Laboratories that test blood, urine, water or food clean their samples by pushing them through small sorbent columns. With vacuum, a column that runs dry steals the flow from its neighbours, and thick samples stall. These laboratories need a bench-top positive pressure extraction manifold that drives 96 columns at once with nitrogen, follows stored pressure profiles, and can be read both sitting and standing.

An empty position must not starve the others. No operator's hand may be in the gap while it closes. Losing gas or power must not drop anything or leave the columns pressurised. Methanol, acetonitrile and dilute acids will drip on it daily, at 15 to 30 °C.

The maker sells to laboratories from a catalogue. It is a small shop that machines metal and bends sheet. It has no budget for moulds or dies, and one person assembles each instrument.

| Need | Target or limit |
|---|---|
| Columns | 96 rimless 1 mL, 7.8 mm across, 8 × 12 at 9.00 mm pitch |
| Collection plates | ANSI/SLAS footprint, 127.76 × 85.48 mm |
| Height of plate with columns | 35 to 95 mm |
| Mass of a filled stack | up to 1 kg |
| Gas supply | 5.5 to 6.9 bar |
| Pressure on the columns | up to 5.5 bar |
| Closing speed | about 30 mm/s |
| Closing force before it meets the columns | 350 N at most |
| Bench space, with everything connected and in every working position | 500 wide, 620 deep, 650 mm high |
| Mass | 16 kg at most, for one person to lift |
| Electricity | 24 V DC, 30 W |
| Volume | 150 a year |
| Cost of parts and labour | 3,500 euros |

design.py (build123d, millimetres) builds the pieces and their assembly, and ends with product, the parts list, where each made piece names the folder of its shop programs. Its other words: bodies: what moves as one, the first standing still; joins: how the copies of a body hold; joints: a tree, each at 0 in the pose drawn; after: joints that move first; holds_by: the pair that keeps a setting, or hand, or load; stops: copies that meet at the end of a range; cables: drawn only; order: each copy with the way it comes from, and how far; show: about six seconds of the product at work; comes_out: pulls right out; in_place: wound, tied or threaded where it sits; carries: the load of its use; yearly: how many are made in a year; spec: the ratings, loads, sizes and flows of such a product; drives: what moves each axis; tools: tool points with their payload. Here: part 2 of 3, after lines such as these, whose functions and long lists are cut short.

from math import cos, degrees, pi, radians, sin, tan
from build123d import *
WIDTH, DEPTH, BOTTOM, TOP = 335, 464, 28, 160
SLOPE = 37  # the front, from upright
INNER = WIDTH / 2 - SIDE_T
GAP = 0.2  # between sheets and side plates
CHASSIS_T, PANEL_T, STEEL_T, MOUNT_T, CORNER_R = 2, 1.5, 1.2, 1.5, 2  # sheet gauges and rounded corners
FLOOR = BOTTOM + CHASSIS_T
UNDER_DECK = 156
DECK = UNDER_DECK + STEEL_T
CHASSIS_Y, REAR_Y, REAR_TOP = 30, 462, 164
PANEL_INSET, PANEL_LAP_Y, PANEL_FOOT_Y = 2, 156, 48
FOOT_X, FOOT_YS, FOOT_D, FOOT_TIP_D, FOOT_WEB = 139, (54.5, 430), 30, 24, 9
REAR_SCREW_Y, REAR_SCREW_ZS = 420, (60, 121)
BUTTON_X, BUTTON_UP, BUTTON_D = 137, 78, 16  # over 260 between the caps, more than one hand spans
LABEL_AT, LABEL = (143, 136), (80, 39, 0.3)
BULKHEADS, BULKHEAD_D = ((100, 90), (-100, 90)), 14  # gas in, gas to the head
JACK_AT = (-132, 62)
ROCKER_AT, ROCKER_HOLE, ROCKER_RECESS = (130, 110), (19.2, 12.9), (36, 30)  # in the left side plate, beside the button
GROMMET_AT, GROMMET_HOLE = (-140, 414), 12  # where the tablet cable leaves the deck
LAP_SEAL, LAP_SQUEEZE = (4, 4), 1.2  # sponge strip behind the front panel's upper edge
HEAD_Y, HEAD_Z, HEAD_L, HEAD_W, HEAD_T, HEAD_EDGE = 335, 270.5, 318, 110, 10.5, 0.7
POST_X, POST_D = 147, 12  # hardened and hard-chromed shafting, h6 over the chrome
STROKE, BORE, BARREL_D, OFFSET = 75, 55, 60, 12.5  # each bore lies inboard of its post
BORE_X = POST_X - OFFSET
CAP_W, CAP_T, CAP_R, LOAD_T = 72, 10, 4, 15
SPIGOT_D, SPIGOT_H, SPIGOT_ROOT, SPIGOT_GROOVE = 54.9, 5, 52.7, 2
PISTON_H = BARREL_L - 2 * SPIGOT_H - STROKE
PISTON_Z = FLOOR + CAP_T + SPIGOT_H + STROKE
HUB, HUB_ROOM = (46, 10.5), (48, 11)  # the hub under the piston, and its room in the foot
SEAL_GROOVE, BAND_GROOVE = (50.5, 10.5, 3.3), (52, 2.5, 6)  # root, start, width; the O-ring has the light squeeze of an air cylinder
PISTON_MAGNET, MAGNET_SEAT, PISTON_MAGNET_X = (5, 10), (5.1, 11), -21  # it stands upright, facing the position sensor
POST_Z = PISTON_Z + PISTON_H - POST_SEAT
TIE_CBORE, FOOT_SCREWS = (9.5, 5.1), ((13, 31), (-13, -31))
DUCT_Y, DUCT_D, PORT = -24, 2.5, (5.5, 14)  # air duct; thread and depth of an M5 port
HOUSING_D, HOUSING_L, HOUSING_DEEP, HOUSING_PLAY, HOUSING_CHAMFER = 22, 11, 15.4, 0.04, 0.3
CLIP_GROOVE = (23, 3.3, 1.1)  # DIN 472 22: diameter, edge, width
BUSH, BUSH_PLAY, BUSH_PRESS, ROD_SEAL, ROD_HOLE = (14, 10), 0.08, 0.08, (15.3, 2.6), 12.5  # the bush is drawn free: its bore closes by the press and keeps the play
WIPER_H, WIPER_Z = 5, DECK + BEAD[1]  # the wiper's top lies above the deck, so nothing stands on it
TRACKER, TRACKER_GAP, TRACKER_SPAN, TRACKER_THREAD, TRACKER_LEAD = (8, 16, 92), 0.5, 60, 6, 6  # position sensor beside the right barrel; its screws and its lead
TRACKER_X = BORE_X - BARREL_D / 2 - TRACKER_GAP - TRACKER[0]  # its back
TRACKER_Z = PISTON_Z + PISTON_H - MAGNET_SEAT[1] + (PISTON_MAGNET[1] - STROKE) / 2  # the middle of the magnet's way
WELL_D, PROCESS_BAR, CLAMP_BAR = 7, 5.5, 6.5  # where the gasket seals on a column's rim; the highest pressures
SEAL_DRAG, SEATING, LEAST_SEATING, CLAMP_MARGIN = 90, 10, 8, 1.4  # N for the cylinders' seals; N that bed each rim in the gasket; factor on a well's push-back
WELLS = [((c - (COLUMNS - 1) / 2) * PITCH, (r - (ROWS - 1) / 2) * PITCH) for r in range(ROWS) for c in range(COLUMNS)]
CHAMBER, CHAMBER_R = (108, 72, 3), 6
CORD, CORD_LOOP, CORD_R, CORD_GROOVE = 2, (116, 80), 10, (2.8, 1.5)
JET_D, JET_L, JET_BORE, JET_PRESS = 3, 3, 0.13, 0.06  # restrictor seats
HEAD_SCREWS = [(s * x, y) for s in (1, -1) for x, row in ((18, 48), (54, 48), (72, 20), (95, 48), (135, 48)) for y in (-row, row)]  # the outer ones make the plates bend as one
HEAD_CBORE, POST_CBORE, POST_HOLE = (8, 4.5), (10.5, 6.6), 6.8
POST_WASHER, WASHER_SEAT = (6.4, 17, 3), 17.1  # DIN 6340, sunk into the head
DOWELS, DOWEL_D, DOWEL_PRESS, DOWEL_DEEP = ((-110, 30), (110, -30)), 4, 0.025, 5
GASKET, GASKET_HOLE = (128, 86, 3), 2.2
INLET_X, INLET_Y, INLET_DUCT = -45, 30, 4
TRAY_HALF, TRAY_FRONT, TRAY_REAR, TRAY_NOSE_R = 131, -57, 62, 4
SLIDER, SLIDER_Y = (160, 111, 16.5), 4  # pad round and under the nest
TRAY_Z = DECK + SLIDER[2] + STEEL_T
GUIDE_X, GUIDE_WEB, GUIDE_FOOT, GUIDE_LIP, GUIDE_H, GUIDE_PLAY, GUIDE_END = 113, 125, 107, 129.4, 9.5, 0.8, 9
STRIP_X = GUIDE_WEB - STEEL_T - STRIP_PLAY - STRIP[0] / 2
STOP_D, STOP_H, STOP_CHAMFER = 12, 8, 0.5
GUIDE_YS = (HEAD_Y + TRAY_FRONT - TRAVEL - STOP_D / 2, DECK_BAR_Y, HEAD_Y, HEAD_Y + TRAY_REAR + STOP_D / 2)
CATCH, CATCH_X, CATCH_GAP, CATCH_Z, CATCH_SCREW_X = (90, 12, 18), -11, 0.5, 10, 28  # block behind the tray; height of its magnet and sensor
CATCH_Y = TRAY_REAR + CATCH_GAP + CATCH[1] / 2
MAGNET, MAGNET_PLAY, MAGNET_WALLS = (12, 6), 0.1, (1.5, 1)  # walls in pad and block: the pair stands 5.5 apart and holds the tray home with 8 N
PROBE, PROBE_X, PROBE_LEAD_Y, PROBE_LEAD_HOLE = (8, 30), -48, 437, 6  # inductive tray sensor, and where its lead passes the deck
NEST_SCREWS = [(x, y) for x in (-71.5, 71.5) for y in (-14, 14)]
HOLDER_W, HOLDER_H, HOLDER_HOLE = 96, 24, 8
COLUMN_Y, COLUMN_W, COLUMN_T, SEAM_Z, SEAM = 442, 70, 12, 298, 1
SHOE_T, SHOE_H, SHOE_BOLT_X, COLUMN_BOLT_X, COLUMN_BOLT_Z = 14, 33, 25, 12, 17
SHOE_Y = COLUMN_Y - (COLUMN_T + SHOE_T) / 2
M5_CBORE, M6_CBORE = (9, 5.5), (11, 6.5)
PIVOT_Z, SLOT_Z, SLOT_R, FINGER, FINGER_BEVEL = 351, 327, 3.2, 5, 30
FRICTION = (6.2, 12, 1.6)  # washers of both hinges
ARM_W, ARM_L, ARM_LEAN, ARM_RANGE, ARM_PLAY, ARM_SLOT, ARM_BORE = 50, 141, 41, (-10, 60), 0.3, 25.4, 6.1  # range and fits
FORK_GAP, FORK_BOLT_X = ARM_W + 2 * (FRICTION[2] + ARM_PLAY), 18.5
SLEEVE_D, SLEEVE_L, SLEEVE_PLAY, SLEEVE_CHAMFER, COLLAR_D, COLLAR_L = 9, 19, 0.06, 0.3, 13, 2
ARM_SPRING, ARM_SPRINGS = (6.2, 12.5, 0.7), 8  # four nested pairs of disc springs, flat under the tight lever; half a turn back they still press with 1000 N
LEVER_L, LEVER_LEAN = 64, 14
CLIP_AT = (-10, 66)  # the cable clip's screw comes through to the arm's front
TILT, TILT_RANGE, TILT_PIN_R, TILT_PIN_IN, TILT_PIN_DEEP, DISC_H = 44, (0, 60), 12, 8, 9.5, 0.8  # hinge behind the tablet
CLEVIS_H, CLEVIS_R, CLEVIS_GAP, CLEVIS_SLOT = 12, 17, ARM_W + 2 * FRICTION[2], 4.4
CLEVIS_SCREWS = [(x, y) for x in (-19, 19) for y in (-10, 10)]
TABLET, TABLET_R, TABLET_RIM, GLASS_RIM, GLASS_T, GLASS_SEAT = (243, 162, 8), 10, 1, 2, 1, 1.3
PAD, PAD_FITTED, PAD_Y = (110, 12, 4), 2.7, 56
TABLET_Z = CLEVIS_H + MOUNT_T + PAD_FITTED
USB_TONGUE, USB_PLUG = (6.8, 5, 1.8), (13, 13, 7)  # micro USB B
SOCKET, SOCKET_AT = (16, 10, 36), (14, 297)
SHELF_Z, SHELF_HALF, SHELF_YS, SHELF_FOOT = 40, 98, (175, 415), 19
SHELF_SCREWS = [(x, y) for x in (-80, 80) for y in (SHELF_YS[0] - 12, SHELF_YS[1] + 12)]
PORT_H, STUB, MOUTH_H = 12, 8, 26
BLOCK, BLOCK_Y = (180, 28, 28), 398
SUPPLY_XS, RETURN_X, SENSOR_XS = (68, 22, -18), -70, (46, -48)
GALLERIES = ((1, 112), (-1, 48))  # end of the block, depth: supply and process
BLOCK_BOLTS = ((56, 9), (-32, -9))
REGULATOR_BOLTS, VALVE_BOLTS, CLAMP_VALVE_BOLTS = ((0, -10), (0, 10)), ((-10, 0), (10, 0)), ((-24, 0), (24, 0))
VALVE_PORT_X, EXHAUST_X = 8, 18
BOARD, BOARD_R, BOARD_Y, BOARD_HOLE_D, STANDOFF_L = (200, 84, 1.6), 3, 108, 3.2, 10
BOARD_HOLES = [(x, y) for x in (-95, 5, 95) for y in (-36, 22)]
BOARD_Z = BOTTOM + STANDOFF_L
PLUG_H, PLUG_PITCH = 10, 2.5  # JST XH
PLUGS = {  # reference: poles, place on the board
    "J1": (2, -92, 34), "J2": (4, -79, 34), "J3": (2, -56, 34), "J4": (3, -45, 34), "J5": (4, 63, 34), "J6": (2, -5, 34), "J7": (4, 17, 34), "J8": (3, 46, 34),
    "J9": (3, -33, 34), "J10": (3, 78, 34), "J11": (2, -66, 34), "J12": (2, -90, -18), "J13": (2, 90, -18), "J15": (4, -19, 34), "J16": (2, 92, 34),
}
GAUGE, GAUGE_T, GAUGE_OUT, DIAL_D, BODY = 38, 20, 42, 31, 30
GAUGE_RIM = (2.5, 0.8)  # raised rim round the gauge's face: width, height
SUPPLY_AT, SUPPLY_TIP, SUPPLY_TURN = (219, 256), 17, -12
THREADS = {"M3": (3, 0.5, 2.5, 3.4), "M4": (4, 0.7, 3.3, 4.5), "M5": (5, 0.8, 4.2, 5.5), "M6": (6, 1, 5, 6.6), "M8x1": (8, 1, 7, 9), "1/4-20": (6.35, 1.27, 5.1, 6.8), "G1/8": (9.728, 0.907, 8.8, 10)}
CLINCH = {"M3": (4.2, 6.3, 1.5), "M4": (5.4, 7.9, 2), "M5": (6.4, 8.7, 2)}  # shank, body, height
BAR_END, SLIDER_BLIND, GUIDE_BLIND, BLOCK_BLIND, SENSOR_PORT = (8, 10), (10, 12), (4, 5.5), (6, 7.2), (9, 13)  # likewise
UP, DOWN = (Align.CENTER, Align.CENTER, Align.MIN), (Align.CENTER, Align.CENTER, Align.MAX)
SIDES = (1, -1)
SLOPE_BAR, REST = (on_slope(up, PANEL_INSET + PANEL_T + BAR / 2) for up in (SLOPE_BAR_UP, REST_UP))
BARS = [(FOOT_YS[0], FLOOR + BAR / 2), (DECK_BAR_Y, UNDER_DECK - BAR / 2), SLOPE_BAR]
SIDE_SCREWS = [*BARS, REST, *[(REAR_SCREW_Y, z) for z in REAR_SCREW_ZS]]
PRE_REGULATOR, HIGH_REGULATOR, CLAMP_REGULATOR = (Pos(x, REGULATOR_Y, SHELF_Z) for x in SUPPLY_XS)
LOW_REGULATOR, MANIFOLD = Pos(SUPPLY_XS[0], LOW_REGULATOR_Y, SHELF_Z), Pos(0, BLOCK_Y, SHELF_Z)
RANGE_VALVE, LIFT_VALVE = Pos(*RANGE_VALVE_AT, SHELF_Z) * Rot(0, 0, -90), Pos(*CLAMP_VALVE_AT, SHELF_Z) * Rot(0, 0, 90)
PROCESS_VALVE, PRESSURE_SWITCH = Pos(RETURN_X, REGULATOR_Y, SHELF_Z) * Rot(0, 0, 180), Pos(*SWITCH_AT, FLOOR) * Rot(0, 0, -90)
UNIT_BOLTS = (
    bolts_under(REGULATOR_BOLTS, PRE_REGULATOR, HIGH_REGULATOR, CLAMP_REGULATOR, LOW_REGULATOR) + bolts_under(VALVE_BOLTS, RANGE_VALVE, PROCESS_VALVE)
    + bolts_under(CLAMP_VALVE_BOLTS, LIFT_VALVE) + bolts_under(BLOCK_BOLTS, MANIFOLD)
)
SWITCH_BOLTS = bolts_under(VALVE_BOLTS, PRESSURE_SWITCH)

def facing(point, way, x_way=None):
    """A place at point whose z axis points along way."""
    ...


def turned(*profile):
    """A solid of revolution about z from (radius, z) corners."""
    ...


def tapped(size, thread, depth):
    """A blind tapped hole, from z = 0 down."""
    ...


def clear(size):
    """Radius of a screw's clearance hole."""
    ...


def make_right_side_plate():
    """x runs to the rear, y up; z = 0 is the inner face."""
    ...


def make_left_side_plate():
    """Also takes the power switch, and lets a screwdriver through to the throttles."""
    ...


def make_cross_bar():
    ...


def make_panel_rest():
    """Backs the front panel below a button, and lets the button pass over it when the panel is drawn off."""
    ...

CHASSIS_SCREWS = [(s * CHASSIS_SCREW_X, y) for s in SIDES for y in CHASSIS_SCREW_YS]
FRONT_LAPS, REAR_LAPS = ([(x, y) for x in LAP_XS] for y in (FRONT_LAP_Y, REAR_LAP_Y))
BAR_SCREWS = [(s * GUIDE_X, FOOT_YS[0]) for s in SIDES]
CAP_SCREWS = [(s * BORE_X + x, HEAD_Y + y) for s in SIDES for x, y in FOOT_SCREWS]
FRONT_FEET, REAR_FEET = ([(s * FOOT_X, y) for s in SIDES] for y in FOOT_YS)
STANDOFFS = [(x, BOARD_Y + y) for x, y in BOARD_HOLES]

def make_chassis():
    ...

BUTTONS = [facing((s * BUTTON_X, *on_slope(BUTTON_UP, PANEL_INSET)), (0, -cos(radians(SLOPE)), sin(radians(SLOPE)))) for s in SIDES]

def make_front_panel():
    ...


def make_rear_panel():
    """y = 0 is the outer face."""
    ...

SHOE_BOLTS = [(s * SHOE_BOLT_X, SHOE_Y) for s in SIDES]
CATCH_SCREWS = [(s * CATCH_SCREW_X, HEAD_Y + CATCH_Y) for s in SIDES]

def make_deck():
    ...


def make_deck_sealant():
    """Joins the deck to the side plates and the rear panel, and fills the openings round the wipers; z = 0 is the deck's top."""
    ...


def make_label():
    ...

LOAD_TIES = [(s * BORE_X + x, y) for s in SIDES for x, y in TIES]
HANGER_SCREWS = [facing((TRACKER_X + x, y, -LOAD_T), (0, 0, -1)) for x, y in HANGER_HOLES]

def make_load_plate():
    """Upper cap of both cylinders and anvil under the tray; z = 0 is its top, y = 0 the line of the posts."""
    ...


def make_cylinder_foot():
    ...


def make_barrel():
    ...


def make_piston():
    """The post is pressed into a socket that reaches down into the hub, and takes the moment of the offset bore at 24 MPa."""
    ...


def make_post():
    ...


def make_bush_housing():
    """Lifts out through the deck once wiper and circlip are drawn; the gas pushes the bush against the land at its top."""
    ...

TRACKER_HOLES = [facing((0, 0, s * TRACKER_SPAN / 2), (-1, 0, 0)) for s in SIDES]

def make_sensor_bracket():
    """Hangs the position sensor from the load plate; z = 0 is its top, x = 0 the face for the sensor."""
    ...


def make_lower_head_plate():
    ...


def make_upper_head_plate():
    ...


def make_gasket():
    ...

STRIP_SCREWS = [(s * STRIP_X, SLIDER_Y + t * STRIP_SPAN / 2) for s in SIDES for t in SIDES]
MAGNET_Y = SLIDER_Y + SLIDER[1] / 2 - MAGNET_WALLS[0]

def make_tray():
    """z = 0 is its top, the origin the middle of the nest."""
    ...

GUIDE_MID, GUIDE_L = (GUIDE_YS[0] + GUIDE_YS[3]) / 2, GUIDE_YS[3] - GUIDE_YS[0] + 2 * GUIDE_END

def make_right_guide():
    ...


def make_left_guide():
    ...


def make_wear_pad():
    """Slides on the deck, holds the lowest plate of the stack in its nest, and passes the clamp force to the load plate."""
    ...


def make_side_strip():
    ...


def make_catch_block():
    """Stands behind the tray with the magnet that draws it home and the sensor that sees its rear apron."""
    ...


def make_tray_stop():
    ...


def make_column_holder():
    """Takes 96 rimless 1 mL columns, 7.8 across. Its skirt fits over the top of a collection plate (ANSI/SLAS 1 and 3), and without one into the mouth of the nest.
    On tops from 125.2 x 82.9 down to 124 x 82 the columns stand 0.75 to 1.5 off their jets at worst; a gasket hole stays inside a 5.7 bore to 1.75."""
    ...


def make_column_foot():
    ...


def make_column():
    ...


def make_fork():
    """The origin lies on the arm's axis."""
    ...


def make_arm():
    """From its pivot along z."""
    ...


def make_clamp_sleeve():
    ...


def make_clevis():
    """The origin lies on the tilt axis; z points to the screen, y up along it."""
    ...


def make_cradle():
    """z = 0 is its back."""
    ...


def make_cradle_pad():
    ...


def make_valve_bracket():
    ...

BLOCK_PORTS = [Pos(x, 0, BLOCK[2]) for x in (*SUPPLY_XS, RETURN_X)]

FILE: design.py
BLOCK_ENDS = [facing((s * BLOCK[0] / 2, 0, PORT_H), (s, 0, 0)) for s, _ in GALLERIES]


def make_distribution_block():
    """Two galleries, drilled from the ends: supply gas on the right, process gas on the left."""
    with BuildPart() as part:
        Box(*BLOCK, align=UP)
        for end, (_, depth) in zip(BLOCK_ENDS, GALLERIES):
            with Locations(end):
                add(tapped("G1/8", SENSOR_PORT[0], depth), mode=Mode.SUBTRACT)
        with Locations(BLOCK_PORTS):
            add(tapped("M5", *PORT), mode=Mode.SUBTRACT)
        with Locations([(x, 0, BLOCK[2]) for x in SENSOR_XS]):
            add(tapped("G1/8", *SENSOR_PORT), mode=Mode.SUBTRACT)
        with Locations([facing((x, y, 0), (0, 0, -1)) for x, y in BLOCK_BOLTS]):
            add(tapped("M4", *BLOCK_BLIND), mode=Mode.SUBTRACT)
    return part.part


def make_controller_board():
    with BuildPart() as part:
        with BuildSketch():
            RectangleRounded(*BOARD[:2], BOARD_R)
            with Locations(BOARD_HOLES):
                Circle(BOARD_HOLE_D / 2, mode=Mode.SUBTRACT)
        extrude(amount=BOARD[2])
    return part.part


# ================================================================ standard parts
CAP_HEADS = {3: (5.5, 2.5), 4: (7, 3), 5: (8.5, 4), 6: (10, 5), 6.35: (9.5, 4.76)}  # head, key
BUTTON_HEADS = {3: (5.7, 1.65, 2), 4: (7.6, 2.2, 2.5)}  # head, height, key


def screw(outline, d, length, top, key, deep):
    """A screw from its head's outline, with a hexagon socket."""
    tip = 0.12 * d
    with BuildPart() as part:
        add(turned((0, -length), (d / 2 - tip, -length), (d / 2, tip - length), *outline, (0, top)))
        with BuildSketch(Plane.XY.offset(top)):
            RegularPolygon(key / 2, 6, major_radius=False)
        extrude(amount=-deep, mode=Mode.SUBTRACT)
    return part.part


def make_cap_screw(d, length):
    head, key = CAP_HEADS[d]
    return screw([(d / 2, 0), (head / 2, 0), (head / 2, 0.9 * d), (head / 2 - 0.08 * d, d)], d, length, d, key, 0.55 * d)


def make_button_screw(d, length):
    head, high, key = BUTTON_HEADS[d]
    return screw([(d / 2, 0), (head / 2, 0), (head / 2, 0.15 * high), (0.43 * head, 0.5 * high), (0.22 * head, high)], d, length, high, key, 0.65 * high)


def make_countersunk_screw(d, length):
    return screw([(d / 2, -0.62 * d), (1.12 * d, 0)], d, length, 0, 2 * d / 3, 0.42 * d)


def make_hexagon_bolt():
    with BuildPart() as part:
        with BuildSketch():
            RegularPolygon(5, 6, major_radius=False)
        extrude(amount=4)
        Cylinder(3, 100, align=DOWN)
    return part.part


def make_nut(d, flats, high, collar=0):
    with BuildPart() as part:
        with BuildSketch():
            RegularPolygon(flats / 2, 6, major_radius=False)
        extrude(amount=high)
        if collar:
            Cylinder(flats / 2 - 0.3, high + collar, align=UP)
        Hole(d / 2)
    return part.part


def make_ring(bore, outside, high):
    with BuildPart() as part:
        Cylinder(outside / 2, high, align=UP)
        Hole(bore / 2)
    return part.part


def make_circlip():
    with BuildPart() as part:
        with BuildSketch():
            Circle(CLIP_GROOVE[0] / 2)
            with Locations((0.4, 0)):
                Circle(9.4, mode=Mode.SUBTRACT)
            Rectangle(CLIP_GROOVE[0], 9, align=(Align.MIN, Align.CENTER), mode=Mode.SUBTRACT)
            with PolarLocations(9, 2, -32, 128):
                Circle(1.9)
                Circle(1, mode=Mode.SUBTRACT)
        extrude(amount=1)
    return part.part


def make_disc_spring():
    """DIN 2093 A 12.5, 1.0 high when free."""
    return turned((3.1, DISC_H - 0.7), (6.25, 0), (6.25, 0.7), (3.1, DISC_H))


def make_clinch_nut(size):
    shank, body, high = CLINCH[size]
    with BuildPart() as part:
        Cylinder(body / 2, high, align=UP)
        Cylinder(shank / 2, 0.9, align=DOWN)
        Hole(THREADS[size][0] / 2)
    return part.part


def make_pin(d, length):
    with BuildPart() as part:
        Cylinder(d / 2, length, align=UP)
        chamfer(part.edges().filter_by(GeomType.CIRCLE), min(d, length) / 10)
    return part.part


def make_magnet():
    with BuildPart() as part:
        Cylinder(MAGNET[0] / 2, MAGNET[1], align=UP)
    return part.part


def make_o_ring(bore, cord):
    with BuildPart() as part:
        Torus((bore + cord) / 2, cord / 2)
    return part.part


def make_chamber_seal():
    with BuildPart() as part:
        with BuildSketch():
            RectangleRounded(*(size + CORD for size in CORD_LOOP), CORD_R + CORD / 2)
            RectangleRounded(*(size - CORD for size in CORD_LOOP), CORD_R - CORD / 2, mode=Mode.SUBTRACT)
        extrude(amount=CORD)
        fillet(part.edges().filter_by(Plane.XY), 0.45 * CORD)
    return part.part


def make_wiper():
    r, rod = HOUSING_D / 2 + 0.05, POST_D / 2
    return turned((rod + 0.6, -WIPER_H), (r, -WIPER_H), (r, 0), (rod - 0.15, 0), (rod - 0.15, -1))


def make_lap_seal():
    with BuildPart() as part:
        Box(2 * (INNER - GAP), *LAP_SEAL, align=(Align.CENTER, Align.MIN, Align.MAX))
    return part.part


def make_rubber_foot():
    with BuildPart() as part:
        with BuildSketch(Plane.XZ):
            Polygon((0, 0), (FOOT_TIP_D / 2, 0), (FOOT_D / 2, BOTTOM), (0, BOTTOM), align=None)
        revolve(axis=Axis.Z)
        fillet(part.edges().group_by(Axis.Z)[0], 2)
        with Locations(facing((0, 0, 0), (0, 0, -1))):
            CounterBoreHole(clear("M5"), 6, BOTTOM - FOOT_WEB)
    return part.part


def make_strain_relief(hole, cable):
    """Closes on the cable as it snaps into the deck."""
    r, grip = hole / 2 - 0.05, cable / 2 - 0.1
    return turned((grip, -7), (r - 0.8, -7), (r + 0.45, -0.1), (r, -0.1), (r, STEEL_T), (r + 1.2, STEEL_T), (r + 1.2, STEEL_T + 2.5), (grip, STEEL_T + 2.5))


# ================================================================ bought gas parts
FITTING_L, ELBOW_H, ELBOW_L = 16, 10, 14


def make_fitting(tube, straight, branch, d=5, length=4):
    """A push-in fitting that stands on z = 0: straight, elbow (toward x) or run tee."""
    r = tube / 2 + 2
    with BuildPart() as part:
        Cylinder(d / 2, length, align=DOWN)
        with BuildSketch():
            RegularPolygon(max(r, round(d / 2 + 1.4)), 6, major_radius=False)
        extrude(amount=4)
        Cylinder(r, FITTING_L + 6 * branch if straight else ELBOW_H + r + 0.5, align=UP)
        if branch:
            with Locations(facing((0, 0, ELBOW_H), (1, 0, 0))):
                Cylinder(r - 0.2, ELBOW_L, align=UP)
                Cylinder(1.4, ELBOW_L, align=UP, mode=Mode.SUBTRACT)
        with Locations((0, 0, -length)):
            Cylinder(1.5, 40 if straight else length + ELBOW_H + 2, align=UP, mode=Mode.SUBTRACT)
    return part.part


def make_bulkhead():
    with BuildPart() as part:
        with BuildSketch():
            RegularPolygon(8.5, 6, major_radius=False)
        extrude(amount=4)
        Cylinder(6, 10, align=UP)
        Cylinder(BULKHEAD_D / 2, 16, align=DOWN)
        Hole(2)
    return part.part


def make_stub(flats, high, d, length, nose=None):
    """A small screw-in part: thread below z = 0, hexagon and round body above."""
    with BuildPart() as part:
        Cylinder(d / 2, length, align=DOWN)
        with BuildSketch():
            RegularPolygon(flats / 2, 6, major_radius=False)
        extrude(amount=high)
        if nose:
            Cylinder(nose[0] / 2, nose[1], align=UP)
            chamfer(part.edges().group_by(Axis.Z)[-1], 0.8)
    return part.part


def make_throttle():
    """Sintered silencer with a slotted needle on its axis."""
    with BuildPart() as part:
        add(make_stub(8, 4, 5, 4, (7.5, 15)))
        Cylinder(2, 22, align=UP)
        with Locations((0, 0, 22)):
            Box(4, 0.8, 1.5, align=DOWN, mode=Mode.SUBTRACT)
    return part.part


SENSOR_H = 46


def make_transducer():
    with BuildPart() as part:
        add(make_stub(17, 8, THREADS["G1/8"][0], 7.5, (16.5, 34)))
        Cylinder(5, SENSOR_H, align=UP)
        with Locations((0, 0, -7.5)):
            Cylinder(1.5, 9, align=UP, mode=Mode.SUBTRACT)
    return part.part


def ported_body(size, ports, bolts):
    """A valve body on z = 0 with push-in elbows (x, side in y) that look up, and tapped holes below."""
    with BuildPart() as part:
        Box(*size, align=UP)
        with Locations([facing((x, side * size[1] / 2, PORT_H), (0, side, 0)) for x, side in ports]):
            Cylinder(4.5, STUB, align=UP)
        with Locations([(x, side * (size[1] / 2 + STUB), MOUTH_H) for x, side in ports]):
            Cylinder(5.5, MOUTH_H - PORT_H + 5.5, align=DOWN)
            Hole(1.5, MOUTH_H - PORT_H)
        with Locations(list(bolts)):
            Cylinder(2, 8, align=UP, mode=Mode.SUBTRACT)
    return part.part


SET_REGULATOR, E_REGULATOR, VALVE, CLAMP_VALVE, SWITCH = (30, 30, 28), (25, 52, 20), (30, 20, 24), (60, 18, 27), (30, 26, 20)
E_PLUG, VALVE_PLUG, CLAMP_PLUG, SWITCH_PLUG = (-5, -16, 72), (0, 0, 62), (46, 0, 40), (0, 0, 36)


def make_pre_regulator():
    with BuildPart() as part:
        add(ported_body(SET_REGULATOR, [(0, 1), (0, -1)], REGULATOR_BOLTS))
        with Locations((0, 0, SET_REGULATOR[2])):
            Cylinder(13, 18, align=UP)
            Cylinder(11, 36, align=UP)
        chamfer(part.edges().group_by(Axis.Z)[-1], 2)
    return part.part


def make_electronic_regulator():
    """Ported block, fill and exhaust valve, control board and plug."""
    with BuildPart() as part:
        add(ported_body(E_REGULATOR, [(0, 1), (0, -1)], REGULATOR_BOLTS))
        with Locations((1, -13, E_REGULATOR[2]), (1, 13, E_REGULATOR[2])):
            Cylinder(11, 24, align=UP)
            Cylinder(9.5, 36, align=UP)
        with Locations((-11.7, 0, E_REGULATOR[2])):
            Box(1.6, E_REGULATOR[1], E_PLUG[2] - E_REGULATOR[2], align=UP)
        with Locations(E_PLUG):
            Box(13, 16, 11, align=DOWN)
    return part.part


def make_gas_valve():
    with BuildPart() as part:
        add(ported_body(VALVE, [(-VALVE_PORT_X, 1), (VALVE_PORT_X, 1), (0, -1)], VALVE_BOLTS))
        with Locations((0, 0, VALVE[2])):
            Cylinder(9.5, 30, align=UP)
        with Locations(VALVE_PLUG):
            Box(10, 10, 9, align=DOWN)
    return part.part


def make_clamp_valve():
    with BuildPart() as part:
        add(ported_body(CLAMP_VALVE, [(0, 1), (-VALVE_PORT_X, -1), (VALVE_PORT_X, -1)], CLAMP_VALVE_BOLTS))
        with Locations((CLAMP_VALVE[0] / 2 + 14, 0, 2)):
            Box(28, 22, 29, align=UP)
        with Locations(CLAMP_PLUG):
            Box(12, 12, 10, align=DOWN)
        with Locations([facing((s * EXHAUST_X, CLAMP_VALVE[1] / 2, PORT_H), (0, 1, 0)) for s in SIDES]):
            Hole(2.5, 5)
    return part.part


def make_pressure_switch():
    with BuildPart() as part:
        add(ported_body(SWITCH, [(0, 1)], VALVE_BOLTS))
        with Locations((0, 0, SWITCH[2])):
            Cylinder(12, 8, align=UP)
        with Locations(SWITCH_PLUG):
            Box(10, 10, 9, align=DOWN)
    return part.part


def make_supply_regulator():
    """Gas runs along y; the gauge looks along x."""
    with BuildPart() as part:
        Box(BODY, BODY, BODY)
        fillet(part.edges().filter_by(Axis.Z), 5)
        Cylinder(13, 25, align=UP)
        with BuildSketch(Plane.XY.offset(25)):
            Circle(11.5)
            with PolarLocations(12.3, 12):
                Circle(1.6, mode=Mode.SUBTRACT)
        extrude(amount=22)
        with Locations(facing((0, 0, 0), (0, 1, 0))):
            Cylinder(6.5, 34, align=UP)
        with Locations(facing((0, 0, 0), (1, 0, 0))):
            Cylinder(7, GAUGE_OUT - GAUGE_T, align=UP)
        with Locations(facing((0, -BODY / 2, 0), (0, -1, 0))):
            Hole(THREADS["G1/8"][0] / 2, 8)
    return part.part


def make_gauge_case():
    with BuildPart() as part:
        with BuildSketch():
            RectangleRounded(GAUGE, GAUGE, 2.5)
        extrude(amount=-GAUGE_T)
        chamfer(part.edges().group_by(Axis.Z)[-1], 1)
        Box(GAUGE - 2 * GAUGE_RIM[0], GAUGE - 2 * GAUGE_RIM[0], GAUGE_RIM[1], align=DOWN, mode=Mode.SUBTRACT)
        Hole(DIAL_D / 2, 2)
    return part.part


def make_gauge_dial():
    with BuildPart() as part:
        Cylinder(DIAL_D / 2, 1, align=UP)
        with BuildSketch(Plane.XY.offset(1)):
            Circle(2)
            Polygon((-1, 1), (-8, -10), (1, -1), (3, 4), align=None)
        extrude(amount=0.6)
        with BuildSketch(Plane.XY.offset(1)):
            with PolarLocations(13, 11, -45, 270, endpoint=True):
                Rectangle(3, 0.6)
        extrude(amount=-0.3, mode=Mode.SUBTRACT)
    return part.part


def make_inlet_plug():
    with BuildPart() as part:
        add(make_stub(12, 6, THREADS["G1/8"][0], 7))
        add(turned((0, 6), (4, 6), (4, 14), (3, 15), (3, 18), (4.5, 19), (4.5, 22), (3, 24), (3, 29), (0, 29)))
        Hole(2)
    return part.part


# ================================================================ bought electric parts, lever and tablet
BUTTON_L = 26


def make_push_button():
    r = BUTTON_D / 2
    with BuildPart() as part:
        add(turned((0, -20), (r, -20), (r, 0), (r + 1, 0), (r + 1, 0.8), (r - 0.5, 2), (6.2, 2), (6.2, 1), (5.8, 1), (5.8, 3), (4, 3.8), (0, 4)))
        Box(9, 5, BUTTON_L, align=DOWN)
    return part.part


def make_rocker_switch():
    with BuildPart() as part:
        Box(21, 15, 2, align=UP)
        Box(19, 12.7, 11, align=DOWN)
        with GridLocations(7, 0, 2, 1):
            Box(0.8, 4.8, 17.1, align=DOWN)
        with BuildSketch(Plane.XZ):
            Polygon((-8, 2), (8, 2), (8, 5), (0, 3), (-8, 2.2), align=None)
        extrude(amount=5, both=True)
    return part.part


def make_jack():
    return turned((0, -13), (3.25, -13), (3.25, -8), (4, -8), (4, 0), (5, 0), (5, 2), (2.8, 2), (2.8, -7), (1, -7), (1, 0), (0, 0))


def make_position_sensor():
    """Reads the piston's magnet through the barrel; x = 0 is its back, z = 0 the middle of its range."""
    with BuildPart() as part:
        Box(*TRACKER, align=(Align.MIN, Align.CENTER, Align.CENTER))
        chamfer(part.edges().filter_by(Axis.Z).group_by(Axis.X)[-1], 1.5)
        with Locations(TRACKER_HOLES):
            Hole(THREADS["M3"][0] / 2, TRACKER_THREAD)
    return part.part


def make_plug(poles):
    """JST XH header with its keyed plug."""
    with BuildPart() as part:
        Box((poles + 0.96) * PLUG_PITCH, 5.75, 7, align=UP)
        Box((poles + 0.3) * PLUG_PITCH, 4, PLUG_H, align=UP)
    return part.part


def make_usb_socket():
    with BuildPart() as part:
        Box(*SOCKET)
        fillet(part.edges().filter_by(Axis.Z).group_by(Axis.Y)[-1], 3)
    return part.part


def make_usb_plug():
    with BuildPart() as part:
        Box(*USB_PLUG, align=(Align.CENTER, Align.MAX, Align.CENTER))
        fillet(part.edges().filter_by(Axis.Z).group_by(Axis.Y)[0], 3)
        Box(USB_TONGUE[0] + 0.04, *USB_TONGUE[1:], align=(Align.CENTER, Align.MIN, Align.CENTER))
    return part.part


def make_cable_clip():
    """Screw hole at the origin; the lead runs along y."""
    with BuildPart() as part:
        with BuildSketch(Plane.XZ):
            with Locations((2, 1)):
                Rectangle(12, 2)
            with Locations((8, 3)):
                Circle(3)
                Circle(1.7, mode=Mode.SUBTRACT)
        extrude(amount=4, both=True)
        Hole(clear("M3"))
    return part.part


def make_clamp_lever():
    with BuildPart() as part:
        Cylinder(7.5, 20, align=UP)
        fillet(part.edges().group_by(Axis.Z)[-1], 3)
        for x, z, wide, high in ((3, 11.5, 13, 13), (LEVER_L, 26, 10, 8)):
            with BuildSketch(Plane.YZ.offset(x)):
                with Locations((0, z)):
                    RectangleRounded(wide, high, 3)
        loft()
        fillet(part.edges().group_by(Axis.X)[-1], 2)
        Cylinder(3, 16, align=UP, mode=Mode.SUBTRACT)
    return part.part


def tablet_outline(inset):
    with BuildSketch() as outline:
        RectangleRounded(TABLET[0] - 2 * inset, TABLET[1] - 2 * inset, TABLET_R - inset)
    return outline.sketch


def make_tablet():
    with BuildPart() as part:
        extrude(tablet_outline(0), TABLET[2])
        fillet(part.edges().group_by(Axis.Z)[0], 2.5)
        fillet(part.edges().group_by(Axis.Z)[-1], TABLET_RIM / 2)
        extrude(Plane.XY.offset(TABLET[2]) * tablet_outline(TABLET_RIM), -GLASS_SEAT, mode=Mode.SUBTRACT)
        with Locations((0, -TABLET[1] / 2, TABLET[2] / 2)):
            Box(*USB_TONGUE, align=(Align.CENTER, Align.MIN, Align.CENTER), mode=Mode.SUBTRACT)
    return part.part


def make_tablet_glass():
    with BuildPart() as part:
        extrude(tablet_outline(GLASS_RIM), GLASS_T)
        with BuildSketch(Plane.XY.offset(GLASS_T)):
            with Locations((0, 9 - TABLET[1] / 2)):
                SlotOverall(18, 6)  # home key
            with Locations((0, TABLET[1] / 2 - 9)):
                Circle(2)  # camera
        extrude(amount=-0.3, mode=Mode.SUBTRACT)
    return part.part


# ================================================================ places
def at(x, y, z):
    return Location((x, y, z))


def below(x, y, z):
    return facing((x, y, z), (0, 0, -1))


def spot(place, point=(0, 0, 0)):
    """A point of a placed piece, in the product's frame."""
    return [round(v, 3) for v in (place * Location(point)).position]


def way(place, direction=(0, 0, 1)):
    return [round(v, 4) for v in (place * Location(direction)).position - place.position]


def rear(x, z, depth=0, side=1):
    """On the rear panel, looking out (1) or in (-1)."""
    return facing((x, REAR_Y - depth, z), (0, side, 0))


LOAD = at(0, HEAD_Y, UNDER_DECK)
HEAD = at(0, HEAD_Y, HEAD_Z)
TRAY = at(0, HEAD_Y, TRAY_Z)
PIVOT = at(0, COLUMN_Y, PIVOT_Z)
ARM = PIVOT * Pos(ARM_PLAY, 0, 0) * Rot(ARM_LEAN, 0, 0)
SCREEN = ARM * Pos(0, 0, ARM_L) * Rot(90 - TILT - ARM_LEAN, 0, 0)
SLEEVE = PIVOT * facing((ARM_PLAY - ARM_W / 2 - FRICTION[2], 0, 0), (-1, 0, 0), (0, -sin(radians(LEVER_LEAN)), -cos(radians(LEVER_LEAN))))
LEVER = SLEEVE * Pos(0, 0, SLEEVE_L + ARM_SPRINGS * ARM_SPRING[2])
CLIP = ARM * facing((CLIP_AT[0], COLUMN_T / 2, CLIP_AT[1]), (0, 1, 0))
USB = SCREEN * Pos(0, -TABLET[1] / 2, TABLET_Z + TABLET[2] / 2)
COUPLER = at(SOCKET_AT[0], COLUMN_Y + (COLUMN_T + SOCKET[1]) / 2, SOCKET_AT[1] - SOCKET[2] / 2)
PISTONS = [at(s * BORE_X, HEAD_Y, PISTON_Z) * Rot(0, 0, 90 - 90 * s) for s in SIDES]
POSITION_SENSOR = at(TRACKER_X, HEAD_Y, TRACKER_Z)
UPPER_PORTS, LOWER_PORTS = ([facing((s * BORE_X, HEAD_Y - CAP_W / 2, z), (0, -1, 0), (-s, 0, 0)) for s in SIDES] for z in (UNDER_DECK - LOAD_T / 2, FLOOR + CAP_T / 2))
INLET = HEAD * facing((INLET_X, HEAD_W / 2, 1.5 * HEAD_T), (0, 1, 0), (0, 0, -1))
MANIFOLD_ENDS = [MANIFOLD * facing(end.position, way(end), (0, 0, 1)) for end in BLOCK_ENDS]
EXHAUSTS = [LIFT_VALVE * facing((s * EXHAUST_X, CLAMP_VALVE[1] / 2, PORT_H), (0, 1, 0), (-1, 0, 0)) for s in SIDES]
SENSORS = [MANIFOLD * Pos(x, 0, BLOCK[2]) for x in SENSOR_XS]
SOCKETS = {name: at(x, BOARD_Y + y, BOARD_Z + BOARD[2]) for name, (_, x, y) in PLUGS.items()}
SUPPLY = at(*SUPPLY_AT, BODY / 2 * (cos(radians(SUPPLY_TIP)) + sin(radians(SUPPLY_TIP)))) * Rot(0, 0, SUPPLY_TURN) * Rot(0, -SUPPLY_TIP, 0)
DIAL = SUPPLY * facing((GAUGE_OUT, 0, 0), (1, 0, 0))
PANEL_NUTS = [at(x, y, FLOOR + PANEL_T) for x, y in FRONT_LAPS] + [below(s * GUIDE_X, GUIDE_YS[0], UNDER_DECK - PANEL_T) for s in SIDES]
REAR_NUTS = [at(x, y, FLOOR + PANEL_T) for x, y in REAR_LAPS] + [facing((s * (INNER - PANEL_T), REAR_SCREW_Y, z), (-s, 0, 0)) for s in SIDES for z in REAR_SCREW_ZS]
CHEEK = CLEVIS_GAP / 2 + MOUNT_T
GLANDS = [LOAD * Pos(s * POST_X, 0, -HOUSING_DEEP) for s in SIDES]
ROCKER = facing((-WIDTH / 2, *ROCKER_AT), (-1, 0, 0))
TRAY_MAGNET = facing((0, HEAD_Y + MAGNET_Y, DECK + CATCH_Z), (0, -1, 0))
CATCH_FACE = facing((0, HEAD_Y + TRAY_REAR + CATCH_GAP, DECK + CATCH_Z), (0, 1, 0))
TRAY_SENSOR = CATCH_FACE * Pos(PROBE_X, 0, 0)

if __name__ == "__main__":
    bar, rest, foot, barrel, piston, post, housing = make_cross_bar(), make_panel_rest(), make_cylinder_foot(), make_barrel(), make_piston(), make_post(), make_bush_housing()
    circlip, stop, pad, rubber_foot, strip = make_circlip(), make_tray_stop(), make_cradle_pad(), make_rubber_foot(), make_side_strip()
    post_seal, magnet, arm_spring, fine_nut = make_o_ring(10, 1), make_magnet(), make_ring(*ARM_SPRING), make_nut(8, 11, 2)
    cap_seal, piston_seal, rod_seal, post_washer = make_o_ring(52.5, 1.5), make_o_ring(50.5, 2.5), make_o_ring(11.5, 2), make_ring(*POST_WASHER)
    band, bush, wiper = make_ring(BAND_GROOVE[0], BORE - 0.08, BAND_GROOVE[2] - 0.2), make_ring(POST_D + BUSH_PLAY + BUSH_PRESS, BUSH[0] + BUSH_PRESS, BUSH[1]), make_wiper()
    restrictor, dowel, standoff, friction_washer = make_ring(JET_BORE, JET_D + JET_PRESS, JET_L), make_pin(DOWEL_D, 10), make_ring(3, CLINCH["M3"][0], STANDOFF_L), make_ring(*FRICTION)
    clinch = {size: make_clinch_nut(size) for size in CLINCH}
    cap = {size: make_cap_screw(*size) for size in ((3, 10), (4, 12), (5, 16), (5, 35), (5, 40), (5, 120), (6, 16), (6, 65), (6.35, 25.4))}
    button = {size: make_button_screw(*size) for size in ((3, 6), (3, 8), (3, 10), (3, 14), (3, 25), (4, 6), (4, 8))}
    side_screw, piston_screw, plug = make_countersunk_screw(3, 20), make_countersunk_screw(6, 16), {poles: make_plug(poles) for poles in (2, 3, 4)}
    straight, elbow, small_elbow, tee = make_fitting(6, True, False), make_fitting(6, False, True, THREADS["G1/8"][0], 7), make_fitting(4, False, True), make_fitting(4, True, True)
    bulkhead, bulkhead_nut, push_button, button_nut = make_bulkhead(), make_nut(BULKHEAD_D, 17, 4), make_push_button(), make_nut(BUTTON_D, 19, 3)
    e_regulator, gas_valve, throttle, transducer = make_electronic_regulator(), make_gas_valve(), make_throttle(), make_transducer()

    assembly = Compound(children=[
        at(0, 0, BOTTOM) * make_chassis(),  # Chassis-1
        Plane.YZ.offset(INNER).location * make_right_side_plate(),  # Right side plate-1
        Plane.YZ.offset(-INNER).location * make_left_side_plate(),  # Left side plate-1
        *[at(0, y, z) * Rot(-SLOPE * (k > 1), 0, 0) * bar for k, (y, z) in enumerate(BARS)],  # Cross bar
        *[at(s * INNER, *REST) * Rot(-SLOPE, 0, 0) * Rot(0, s * 90, 0) * rest for s in SIDES],  # Panel rest
        Location() * make_front_panel(),  # Front panel-1
        at(0, REAR_Y, 0) * make_rear_panel(),  # Rear panel-1
        at(0, 0, UNDER_DECK) * make_deck(),  # Deck-1
        at(0, 0, DECK) * make_deck_sealant(),  # Deck sealant-1
        at(0, PANEL_LAP_Y - LAP_SQUEEZE, UNDER_DECK) * make_lap_seal(),  # Lap seal-1
        facing((WIDTH / 2, *LABEL_AT), (1, 0, 0)) * make_label(),  # Label-1
        *[facing((s * (WIDTH / 2 - 0.04), y, z), (s, 0, 0)) * side_screw for s in SIDES for y, z in SIDE_SCREWS],  # Side screw

        *[below(x, y, BOTTOM) * button[3, 8] for x, y in FRONT_LAPS + REAR_LAPS + CHASSIS_SCREWS + BAR_SCREWS],  # Chassis screw
        *[place * clinch["M3"] for place in PANEL_NUTS + REAR_NUTS],  # Clinch nut M3
        *[below(s * GUIDE_X, GUIDE_YS[3], UNDER_DECK) * clinch["M3"] for s in SIDES],  # Clinch nut M3
        *[SCREEN * below(x, y, CLEVIS_H - MOUNT_T) * clinch["M3"] for x, y in CLEVIS_SCREWS],  # Clinch nut M3
        *[at(x, y, FLOOR) * clinch["M5"] for x, y in REAR_FEET],  # Clinch nut M5
        *[below(x, y, BOTTOM) * clinch["M4"] for x, y in SHELF_SCREWS],  # Clinch nut M4
        *[at(x, y, 0) * rubber_foot for x, y in FRONT_FEET + REAR_FEET],  # Rubber foot
        *[below(x, y, BOTTOM - FOOT_WEB) * cap[5, 16] for x, y in FRONT_FEET + REAR_FEET],  # Foot screw
        LOAD * make_load_plate(),  # Load plate-1
        *[at(s * BORE_X, HEAD_Y, FLOOR) * foot for s in SIDES],  # Cylinder foot
        *[at(s * BORE_X, HEAD_Y, FLOOR + CAP_T) * barrel for s in SIDES],  # Cylinder barrel
        *[at(s * BORE_X, HEAD_Y, z) * cap_seal for z in (UNDER_DECK - LOAD_T - SPIGOT_H / 2, FLOOR + CAP_T + SPIGOT_H / 2) for s in SIDES],  # Cap seal
        *[below(x, HEAD_Y + y, FLOOR + TIE_CBORE[1]) * cap[5, 120] for x, y in LOAD_TIES],  # Tie bolt
        *[below(x, y, BOTTOM) * button[4, 8] for x, y in CAP_SCREWS],  # Cylinder screw
        *[place * housing for place in GLANDS],  # Bush housing
        *[place * bush for place in GLANDS],  # Bush
        *[at(s * POST_X, HEAD_Y, WIPER_Z) * wiper for s in SIDES],  # Wiper
        *[place * Pos(0, 0, -ROD_SEAL[1] / 2) * rod_seal for place in GLANDS],  # Rod seal
        *[place * Pos(0, 0, HOUSING_DEEP - sum(CLIP_GROOVE[1:])) * circlip for place in GLANDS],  # Circlip
        *[place * piston for place in PISTONS],  # Piston
        *[place * Pos(0, 0, SEAL_GROOVE[1] + SEAL_GROOVE[2] / 2) * piston_seal for place in PISTONS],  # Piston seal
        *[place * Pos(0, 0, BAND_GROOVE[1] + 0.1) * band for place in PISTONS],  # Guide band
        *[at(s * POST_X, HEAD_Y, POST_Z) * post for s in SIDES],  # Post
        *[at(s * POST_X, HEAD_Y, POST_Z + 0.4) * post_seal for s in SIDES],  # Post seal
        *[below(s * POST_X, HEAD_Y, PISTON_Z - HUB[1] + 0.08) * piston_screw for s in SIDES],  # Piston screw
        PISTONS[0] * Pos(PISTON_MAGNET_X, 0, PISTON_H - MAGNET_SEAT[1]) * make_pin(*PISTON_MAGNET),  # Piston magnet-1
        LOAD * Pos(TRACKER_X, 0, -LOAD_T) * make_sensor_bracket(),  # Sensor bracket-1
        POSITION_SENSOR * make_position_sensor(),  # Position sensor-1
        *[POSITION_SENSOR * place * Pos(0, 0, PANEL_T) * button[3, 6] for place in TRACKER_HOLES],  # Sensor screw
        *[LOAD * place * Pos(0, 0, PANEL_T) * button[3, 6] for place in HANGER_SCREWS],  # Sensor screw
        *[place * tee for place in (UPPER_PORTS[1], *LOWER_PORTS)],  # Cylinder tee
        UPPER_PORTS[0] * small_elbow,  # Cylinder elbow-1
        HEAD * make_lower_head_plate(),  # Lower head plate-1
        HEAD * Pos(0, 0, HEAD_T) * make_upper_head_plate(),  # Upper head plate-1
        *[HEAD * Pos(x, y, HEAD_T - CHAMBER[2] - JET_L) * restrictor for x, y in WELLS],  # Restrictor
        HEAD * Pos(0, 0, HEAD_T - (CORD_GROOVE[1] + CORD) / 2) * make_chamber_seal(),  # Chamber seal-1
        *[HEAD * Pos(x, y, HEAD_T - 6) * dowel for x, y in DOWELS],  # Head dowel
        *[HEAD * below(x, y, HEAD_CBORE[1]) * cap[4, 12] for x, y in HEAD_SCREWS],  # Head screw
        *[HEAD * Pos(s * POST_X, 0, 0) * post_washer for s in SIDES],  # Post washer
        HEAD * Pos(0, 0, -GASKET[2]) * make_gasket(),  # Gasket-1
        *[HEAD * Pos(s * POST_X, 0, 2 * HEAD_T - POST_CBORE[1]) * cap[6.35, 25.4] for s in SIDES],  # Post screw
        HEAD * Pos(0, 0, 2 * HEAD_T) * make_stub(9, 7, 5, 5, (8.6, 18)),  # Relief valve-1
        INLET * make_fitting(6, False, True),  # Head elbow-1
        at(0, GUIDE_MID, DECK) * make_right_guide(),  # Right guide-1
        at(0, GUIDE_MID, DECK) * make_left_guide(),  # Left guide-1
        *[at(s * GUIDE_X, y, DECK + STEEL_T) * button[3, 8] for y in GUIDE_YS[1:3] for s in SIDES],  # Guide screw
        *[at(s * GUIDE_X, y, DECK + STEEL_T) * stop for y in GUIDE_YS[::3] for s in SIDES],  # Tray stop
        *[at(s * GUIDE_X, y, DECK + STEEL_T + STOP_H) * button[3, 14] for y in GUIDE_YS[::3] for s in SIDES],  # Stop screw
        TRAY * make_tray(),  # Tray-1
        at(0, HEAD_Y, DECK) * make_wear_pad(),  # Wear pad-1
        *[TRAY * Pos(x, y, 0) * cap[3, 10] for x, y in NEST_SCREWS],  # Nest screw
        *[TRAY * Pos(s * STRIP_X, SLIDER_Y, -STEEL_T) * strip for s in SIDES],  # Side strip
        *[TRAY * Pos(x, y, 0) * button[3, 10] for x, y in STRIP_SCREWS],  # Strip screw
        TRAY_MAGNET * magnet,  # Tray magnet-1
        at(0, HEAD_Y + CATCH_Y, DECK) * make_catch_block(),  # Catch block-1
        *[at(x, y, DECK + CATCH[2]) * button[3, 25] for x, y in CATCH_SCREWS],  # Catch screw
        CATCH_FACE * Pos(0, 0, MAGNET_WALLS[1]) * magnet,  # Catch magnet-1
        TRAY_SENSOR * make_pin(*PROBE),  # Tray sensor-1
        TRAY_SENSOR * Pos(0, 0, CATCH[1]) * fine_nut,  # Sensor nut-1
        TRAY * make_column_holder(),  # Column holder-1
        at(0, SHOE_Y, DECK) * make_column_foot(),  # Column foot-1
        *[at(x, y, DECK + SHOE_H - M5_CBORE[1]) * cap[5, 40] for x, y in SHOE_BOLTS],  # Column foot screw
        at(0, COLUMN_Y, DECK) * make_column(),  # Column-1
        *[facing((s * COLUMN_BOLT_X, COLUMN_Y + COLUMN_T / 2 - M6_CBORE[1], DECK + COLUMN_BOLT_Z), (0, 1, 0)) * cap[6, 16] for s in SIDES],  # Column screw
        PIVOT * make_fork(),  # Fork-1
        *[at(s * FORK_BOLT_X, COLUMN_Y, SLOT_Z - M5_CBORE[1]) * cap[5, 35] for s in SIDES],  # Fork screw
        ARM * make_arm(),  # Arm-1
        PIVOT * facing((COLUMN_W / 2, 0, 0), (1, 0, 0)) * make_hexagon_bolt(),  # Pivot bolt-1
        SLEEVE * make_clamp_sleeve(),  # Clamp sleeve-1
        *[SLEEVE * Pos(0, 0, SLEEVE_L + k * ARM_SPRING[2]) * arm_spring for k in range(ARM_SPRINGS)],  # Arm spring
        LEVER * make_clamp_lever(),  # Clamp lever-1
        ARM * facing((ARM_W / 2 - TILT_PIN_IN, 0, ARM_L - TILT_PIN_R), (1, 0, 0)) * make_pin(DOWEL_D, 12),  # Tilt pin-1
        CLIP * make_cable_clip(),  # Cable clip-1
        CLIP * Pos(0, 0, 2) * button[3, 14],  # Clip screw-1
        SCREEN * make_clevis(),  # Clevis-1
        *[SCREEN * facing((s * ARM_W / 2, 0, 0), (s, 0, 0)) * friction_washer for s in SIDES],  # Friction washer
        ARM * facing((ARM_W / 2, 0, 0), (1, 0, 0)) * friction_washer,  # Friction washer-3
        ARM * facing((-ARM_W / 2, 0, 0), (-1, 0, 0)) * make_ring(6.4, *FRICTION[1:]),  # Thrust washer-1
        SCREEN * facing((-CHEEK, 0, 0), (-1, 0, 0)) * cap[6, 65],  # Tilt bolt-1
        SCREEN * facing((CHEEK, 0, 0), (1, 0, 0)) * make_disc_spring(),  # Disc spring-1
        SCREEN * facing((CHEEK + DISC_H, 0, 0), (1, 0, 0)) * make_nut(6, 10, 5.2, 1.8),  # Tilt nut-1
        SCREEN * Pos(0, 0, CLEVIS_H) * make_cradle(),  # Cradle-1
        *[SCREEN * Pos(x, y, CLEVIS_H + MOUNT_T) * button[3, 6] for x, y in CLEVIS_SCREWS],  # Cradle screw
        *[SCREEN * Pos(0, s * PAD_Y, CLEVIS_H + MOUNT_T) * pad for s in SIDES],  # Cradle pad
        SCREEN * Pos(0, 0, TABLET_Z) * make_tablet(),  # Tablet-1
        SCREEN * Pos(0, 0, TABLET_Z + TABLET[2] - GLASS_SEAT) * make_tablet_glass(),  # Tablet glass-1
        USB * make_usb_plug(),  # USB plug-1
        COUPLER * make_usb_socket(),  # USB socket-1
        at(*GROMMET_AT, UNDER_DECK) * make_strain_relief(GROMMET_HOLE, 6),  # Strain relief-1
        at(PROBE_X, PROBE_LEAD_Y, UNDER_DECK) * make_strain_relief(PROBE_LEAD_HOLE, 2.5),  # Sensor strain relief-1
        Location() * make_valve_bracket(),  # Valve bracket-1
        *[at(x, y, FLOOR + PANEL_T) * button[4, 6] for x, y in SHELF_SCREWS],  # Bracket screw
        *[below(x, y, SHELF_Z - PANEL_T) * button[4, 6] for x, y in UNIT_BOLTS],  # Valve screw
        MANIFOLD * make_distribution_block(),  # Distribution block-1
        *[place * elbow for place in MANIFOLD_ENDS],  # Block elbow
        *[MANIFOLD * place * straight for place in BLOCK_PORTS],  # Straight fitting
        *[place * transducer for place in SENSORS],  # Pressure transducer
        PRE_REGULATOR * make_pre_regulator(),  # Pre-regulator-1
        CLAMP_REGULATOR * e_regulator,  # Clamp regulator-1
        HIGH_REGULATOR * e_regulator,  # High regulator-1
        LOW_REGULATOR * e_regulator,  # Low regulator-1
        RANGE_VALVE * gas_valve,  # Range valve-1
        PROCESS_VALVE * gas_valve,  # Process valve-1
        LIFT_VALVE * make_clamp_valve(),  # Clamp valve-1
        *[place * throttle for place in EXHAUSTS],  # Throttle
        PRESSURE_SWITCH * make_pressure_switch(),  # Pressure switch-1
        *[below(x, y, BOTTOM) * button[4, 8] for x, y in SWITCH_BOLTS],  # Switch screw
        *[at(x, y, BOTTOM) * standoff for x, y in STANDOFFS],  # Standoff
        at(0, BOARD_Y, BOARD_Z) * make_controller_board(),  # Controller board-1
        *[at(x, y, BOARD_Z + BOARD[2]) * button[3, 6] for x, y in STANDOFFS],  # Board screw
        *[SOCKETS[name] * plug[2] for name in PLUGS if PLUGS[name][0] == 2],  # Two-pole connector
        *[SOCKETS[name] * plug[3] for name in PLUGS if PLUGS[name][0] == 3],  # Three-pole connector
        *[SOCKETS[name] * plug[4] for name in PLUGS if PLUGS[name][0] == 4],  # Four-pole connector
        *[place * push_button for place in BUTTONS],  # Push button
        *[place * below(0, 0, -PANEL_T) * button_nut for place in BUTTONS],  # Button nut
        rear(*BULKHEADS[0]) * bulkhead,  # Bulkhead union-1
        rear(*BULKHEADS[1]) * bulkhead,  # Head bulkhead-1
        *[rear(x, z, PANEL_T, -1) * bulkhead_nut for x, z in BULKHEADS],  # Bulkhead nut
        rear(*JACK_AT) * make_jack(),  # Power jack-1
        rear(*JACK_AT, PANEL_T, -1) * fine_nut,  # Jack nut-1
        ROCKER * make_rocker_switch(),  # Power switch-1
        SUPPLY * make_supply_regulator(),  # Supply regulator-1
        DIAL * make_gauge_case(),  # Gauge case-1
        DIAL * Pos(0, 0, -2) * make_gauge_dial(),  # Gauge dial-1
        SUPPLY * facing((0, -BODY / 2, 0), (0, -1, 0)) * make_inlet_plug(),  # Inlet plug-1
    ])


def made(name, material, finish, **more):
    return {name: {"folder": name.lower().replace(" ", "_"), "material": material, "finish": finish, **more}}


def bought(name, what, finish=None, material=None, grams=None, *threads, **more):
    told = {"finish": finish, "material": material, "grams": grams, "threads": list(threads)}
    return {name: {"bought": what, **{key: value for key, value in told.items() if value}, **more}}


def thread(male, d, pitch, start, end):
    return {"male": male, "d": d, "pitch": pitch, "from": list(start), "to": list(end)}


def tapped_below(bolts):
    return [thread(False, 4, 0.7, (x, y, 0), (x, y, 8)) for x, y in bolts]


def copies(name, first, last=None):
    """Name-1 to Name-first, or Name-first to Name-last."""
    return [f"{name}-{k}" for k in (range(first, last + 1) if last else range(1, first + 1))]


def put(names, come=(0, 0, 1), travel=30, **more):
    return {"put": [names] if isinstance(names, str) else names, "from": list(come), "travel": travel, **more}


def group(name, first, *steps):
    return {"group": name, "steps": [{"put": [first]}, *steps]}


def port(place, size, x, side):
    """The mouth of a valve's push-in elbow."""
    return spot(place, (x, side * (size[1] / 2 + STUB), MOUTH_H))


def line(d, finish, *through):
    """A tube or cable through (point, direction) on the frame, or (body, point, direction)."""
    return {"d": d, "finish": finish, "through": [[p[0] if len(p) == 3 else "frame", list(p[-2]), list(p[-1])] for p in through]}


def arch(start, end, rise=4):
    """A 6 mm tube from one upright mouth over to another: it is bowed by hand and pushed into both."""
    bend, low = 19, max(start[2], end[2]) + rise
    over = Vector(end[0] - start[0], end[1] - start[1]).normalized()
    tops = [(tuple(Vector(x, y, low + bend) + over * s * bend), tuple(over)) for (x, y, _), s in zip((start, end), SIDES)]
    return line(6, BLUE, (start, Z), ((*start[:2], low), Z), *tops, ((*end[:2], low), NZ), (end, NZ))


def lead(socket, end, lane, d=3):
    """A lead from a socket of the board, over the valves and down into a plug."""
    (x, y, z), bend = spot(SOCKETS[socket], (0, 0, PLUG_H)), 13
    return line(d, BLACK, ((x, y, z), Z), ((x, y, lane - bend), Z), ((x, y + bend, lane), Y), ((end[0], end[1] - bend, lane), Y), ((end[0], end[1], lane - bend), NZ), *[(end, NZ)] * (end[2] < lane - bend))


def push_back(bar):
    """N with which the process gas in all wells lifts the head."""
    return bar / 10 * len(WELLS) * pi / 4 * WELL_D**2


def clamp_force(bar):
    """N that the controller asks of both cylinders, on a full holder at this process pressure."""
    return round(min(CLAMP_FORCE, SEAL_DRAG + len(WELLS) * SEATING + CLAMP_MARGIN * push_back(bar)))


X, Y, Z, NX, NY, NZ = (1, 0, 0), (0, 1, 0), (0, 0, 1), (-1, 0, 0), (0, -1, 0), (0, 0, -1)
ALU, SHEET_ALU, STAINLESS = "aluminium 6061-T6", "aluminium 5052-H32", "stainless steel 304"
GREY, CLEAR, VIOLET, BRIGHT = "#7b7378 paint", "aluminium", "#5d5d7c paint", "stainless steel"
BLACK, BLUE, WHITE, NICKEL = "black rubber", "#2a62c8 plastic", "white plastic", "nickel"
M5_STUB, G18_STUB = thread(True, 5, 0.8, (0, 0, 0), (0, 0, -4)), thread(True, 9.728, 0.907, (0, 0, 0), (0, 0, -7))
CLOSED = HEAD_Z - GASKET[2] - TRAY_Z - HOLDER_H  # stroke at which the gasket meets the holder
CLAMP_FORCE = round(CLAMP_BAR / 10 * 2 * pi / 4 * (BORE**2 - POST_D**2))  # both pistons
SEALING = round(push_back(PROCESS_BAR) + len(WELLS) * LEAST_SEATING)  # the least that keeps all wells tight at the highest pressure
ARM_UP, ARM_BACK, SCREEN_OUT = way(ARM), way(ARM, Y), way(SCREEN)
SCREEN_IN, PANEL_OUT, PANEL_IN = way(SCREEN, NZ), way(BUTTONS[0]), way(BUTTONS[0], NZ)
CONNECTORS = copies("Two-pole connector", 7) + copies("Three-pole connector", 4) + copies("Four-pole connector", 4)
TOPS = {name: spot(place, (0, 0, PLUG_H)) for name, place in SOCKETS.items()}
ROW_Y = TOPS["J1"][1]
PLUS_PIN, MINUS_PIN = (spot(SOCKETS["J1"], (s * PLUG_PITCH / 2, 0, PLUG_H)) for s in (-1, 1))  # pin 1, +24 V, is the left one

product = {
    "name": "Cerex TouchPro positive pressure manifold",
    "yearly": 150,
    "pieces": {
        **made("Chassis", SHEET_ALU, CLEAR), **made("Right side plate", ALU, GREY), **made("Left side plate", ALU, GREY), **made("Cross bar", ALU, CLEAR), **made("Panel rest", ALU, CLEAR),
        **made("Front panel", SHEET_ALU, VIOLET), **made("Rear panel", SHEET_ALU, "#45455a paint"), **made("Deck", STAINLESS, BRIGHT), **made("Label", "PET", WHITE),
        **made("Load plate", ALU, CLEAR), **made("Cylinder foot", ALU, CLEAR), **made("Cylinder barrel", ALU, CLEAR), **made("Piston", ALU, CLEAR),
        **made("Post", "hardened shaft steel", "chrome"), **made("Bush housing", ALU, CLEAR), **made("Sensor bracket", SHEET_ALU, CLEAR),
        **made("Lower head plate", ALU, CLEAR), **made("Upper head plate", ALU, CLEAR), **made("Gasket", "silicone", "#d8d8d4 rubber"),
        **made("Right guide", STAINLESS, BRIGHT), **made("Left guide", STAINLESS, BRIGHT), **made("Tray", STAINLESS, BRIGHT),
        **made("Tray stop", "acetal (POM)", WHITE), **made("Wear pad", "HDPE", "black plastic"), **made("Column holder", ALU, CLEAR),
        **made("Side strip", "acetal (POM)", "black plastic"), **made("Catch block", ALU, CLEAR),
        **made("Column foot", ALU, "#26242a paint"), **made("Column", ALU, GREY), **made("Arm", ALU, "#5c575f paint"),
        **made("Fork", ALU, GREY, threads=[thread(False, 6, 1, (COLUMN_W / 2, 0, 0), (FORK_GAP / 2, 0, 0))]),
        **made("Clamp sleeve", "free-cutting steel 11SMnPb30", "blackened steel"), **made("Clevis", STAINLESS, BRIGHT), **made("Cradle", STAINLESS, BRIGHT),
        **made("Cradle pad", "foam", BLACK), **made("Valve bracket", SHEET_ALU, CLEAR), **made("Distribution block", ALU, CLEAR), **made("Controller board", "FR4", "green plastic"),
        # The clinch nuts in deck and clevis are of the hardened grade for stainless sheet.
        **{name: {"bought": size, "finish": BRIGHT} for name, size in {
            "Side screw": "ISO10642 M3x20", "Chassis screw": "ISO7380 M3x8", "Foot screw": "ISO4762 M5x16", "Tie bolt": "ISO4762 M5x120", "Cylinder screw": "ISO7380 M4x8",
            "Piston screw": "ISO10642 M6x16", "Sensor screw": "ISO7380 M3x6", "Head screw": "ISO4762 M4x12", "Guide screw": "ISO7380 M3x8", "Stop screw": "ISO7380 M3x14",
            "Nest screw": "ISO4762 M3x10", "Column foot screw": "ISO4762 M5x40", "Column screw": "ISO4762 M6x16", "Fork screw": "ISO4762 M5x35", "Pivot bolt": "ISO4017 M6x100",
            "Clip screw": "ISO7380 M3x14", "Tilt bolt": "ISO4762 M6x65", "Tilt nut": "ISO7040 M6", "Thrust washer": "ISO7089 M6", "Cradle screw": "ISO7380 M3x6",
            "Bracket screw": "ISO7380 M4x6", "Valve screw": "ISO7380 M4x6", "Board screw": "ISO7380 M3x6", "Head dowel": "ISO2338 4x10",
            "Strip screw": "ISO7380 M3x10", "Catch screw": "ISO7380 M3x25", "Switch screw": "ISO7380 M4x8", "Catch magnet": "MAGNET 12x6",
            "Clinch nut M3": "CLINCH M3", "Clinch nut M4": "CLINCH M4", "Clinch nut M5": "CLINCH M5", "Standoff": "STANDOFF M3x10", "Piston magnet": "MAGNET 5x10", "Tray magnet": "MAGNET 12x6",
        }.items()},
        **bought("Post screw", "socket cap screw 1/4-20 x 1", BRIGHT, STAINLESS, 9, thread(True, 6.35, 1.27, (0, 0, 0), (0, 0, -25.4))),
        **bought("Post washer", "hardened washer DIN 6340 6.4 x 17 x 3, zinc plated", "zinc steel", "steel C45", 4.6),
        **bought("Tilt pin", "hardened dowel pin ISO 8734 4 m6 x 12", BRIGHT, "bearing steel 100Cr6", 1.2),
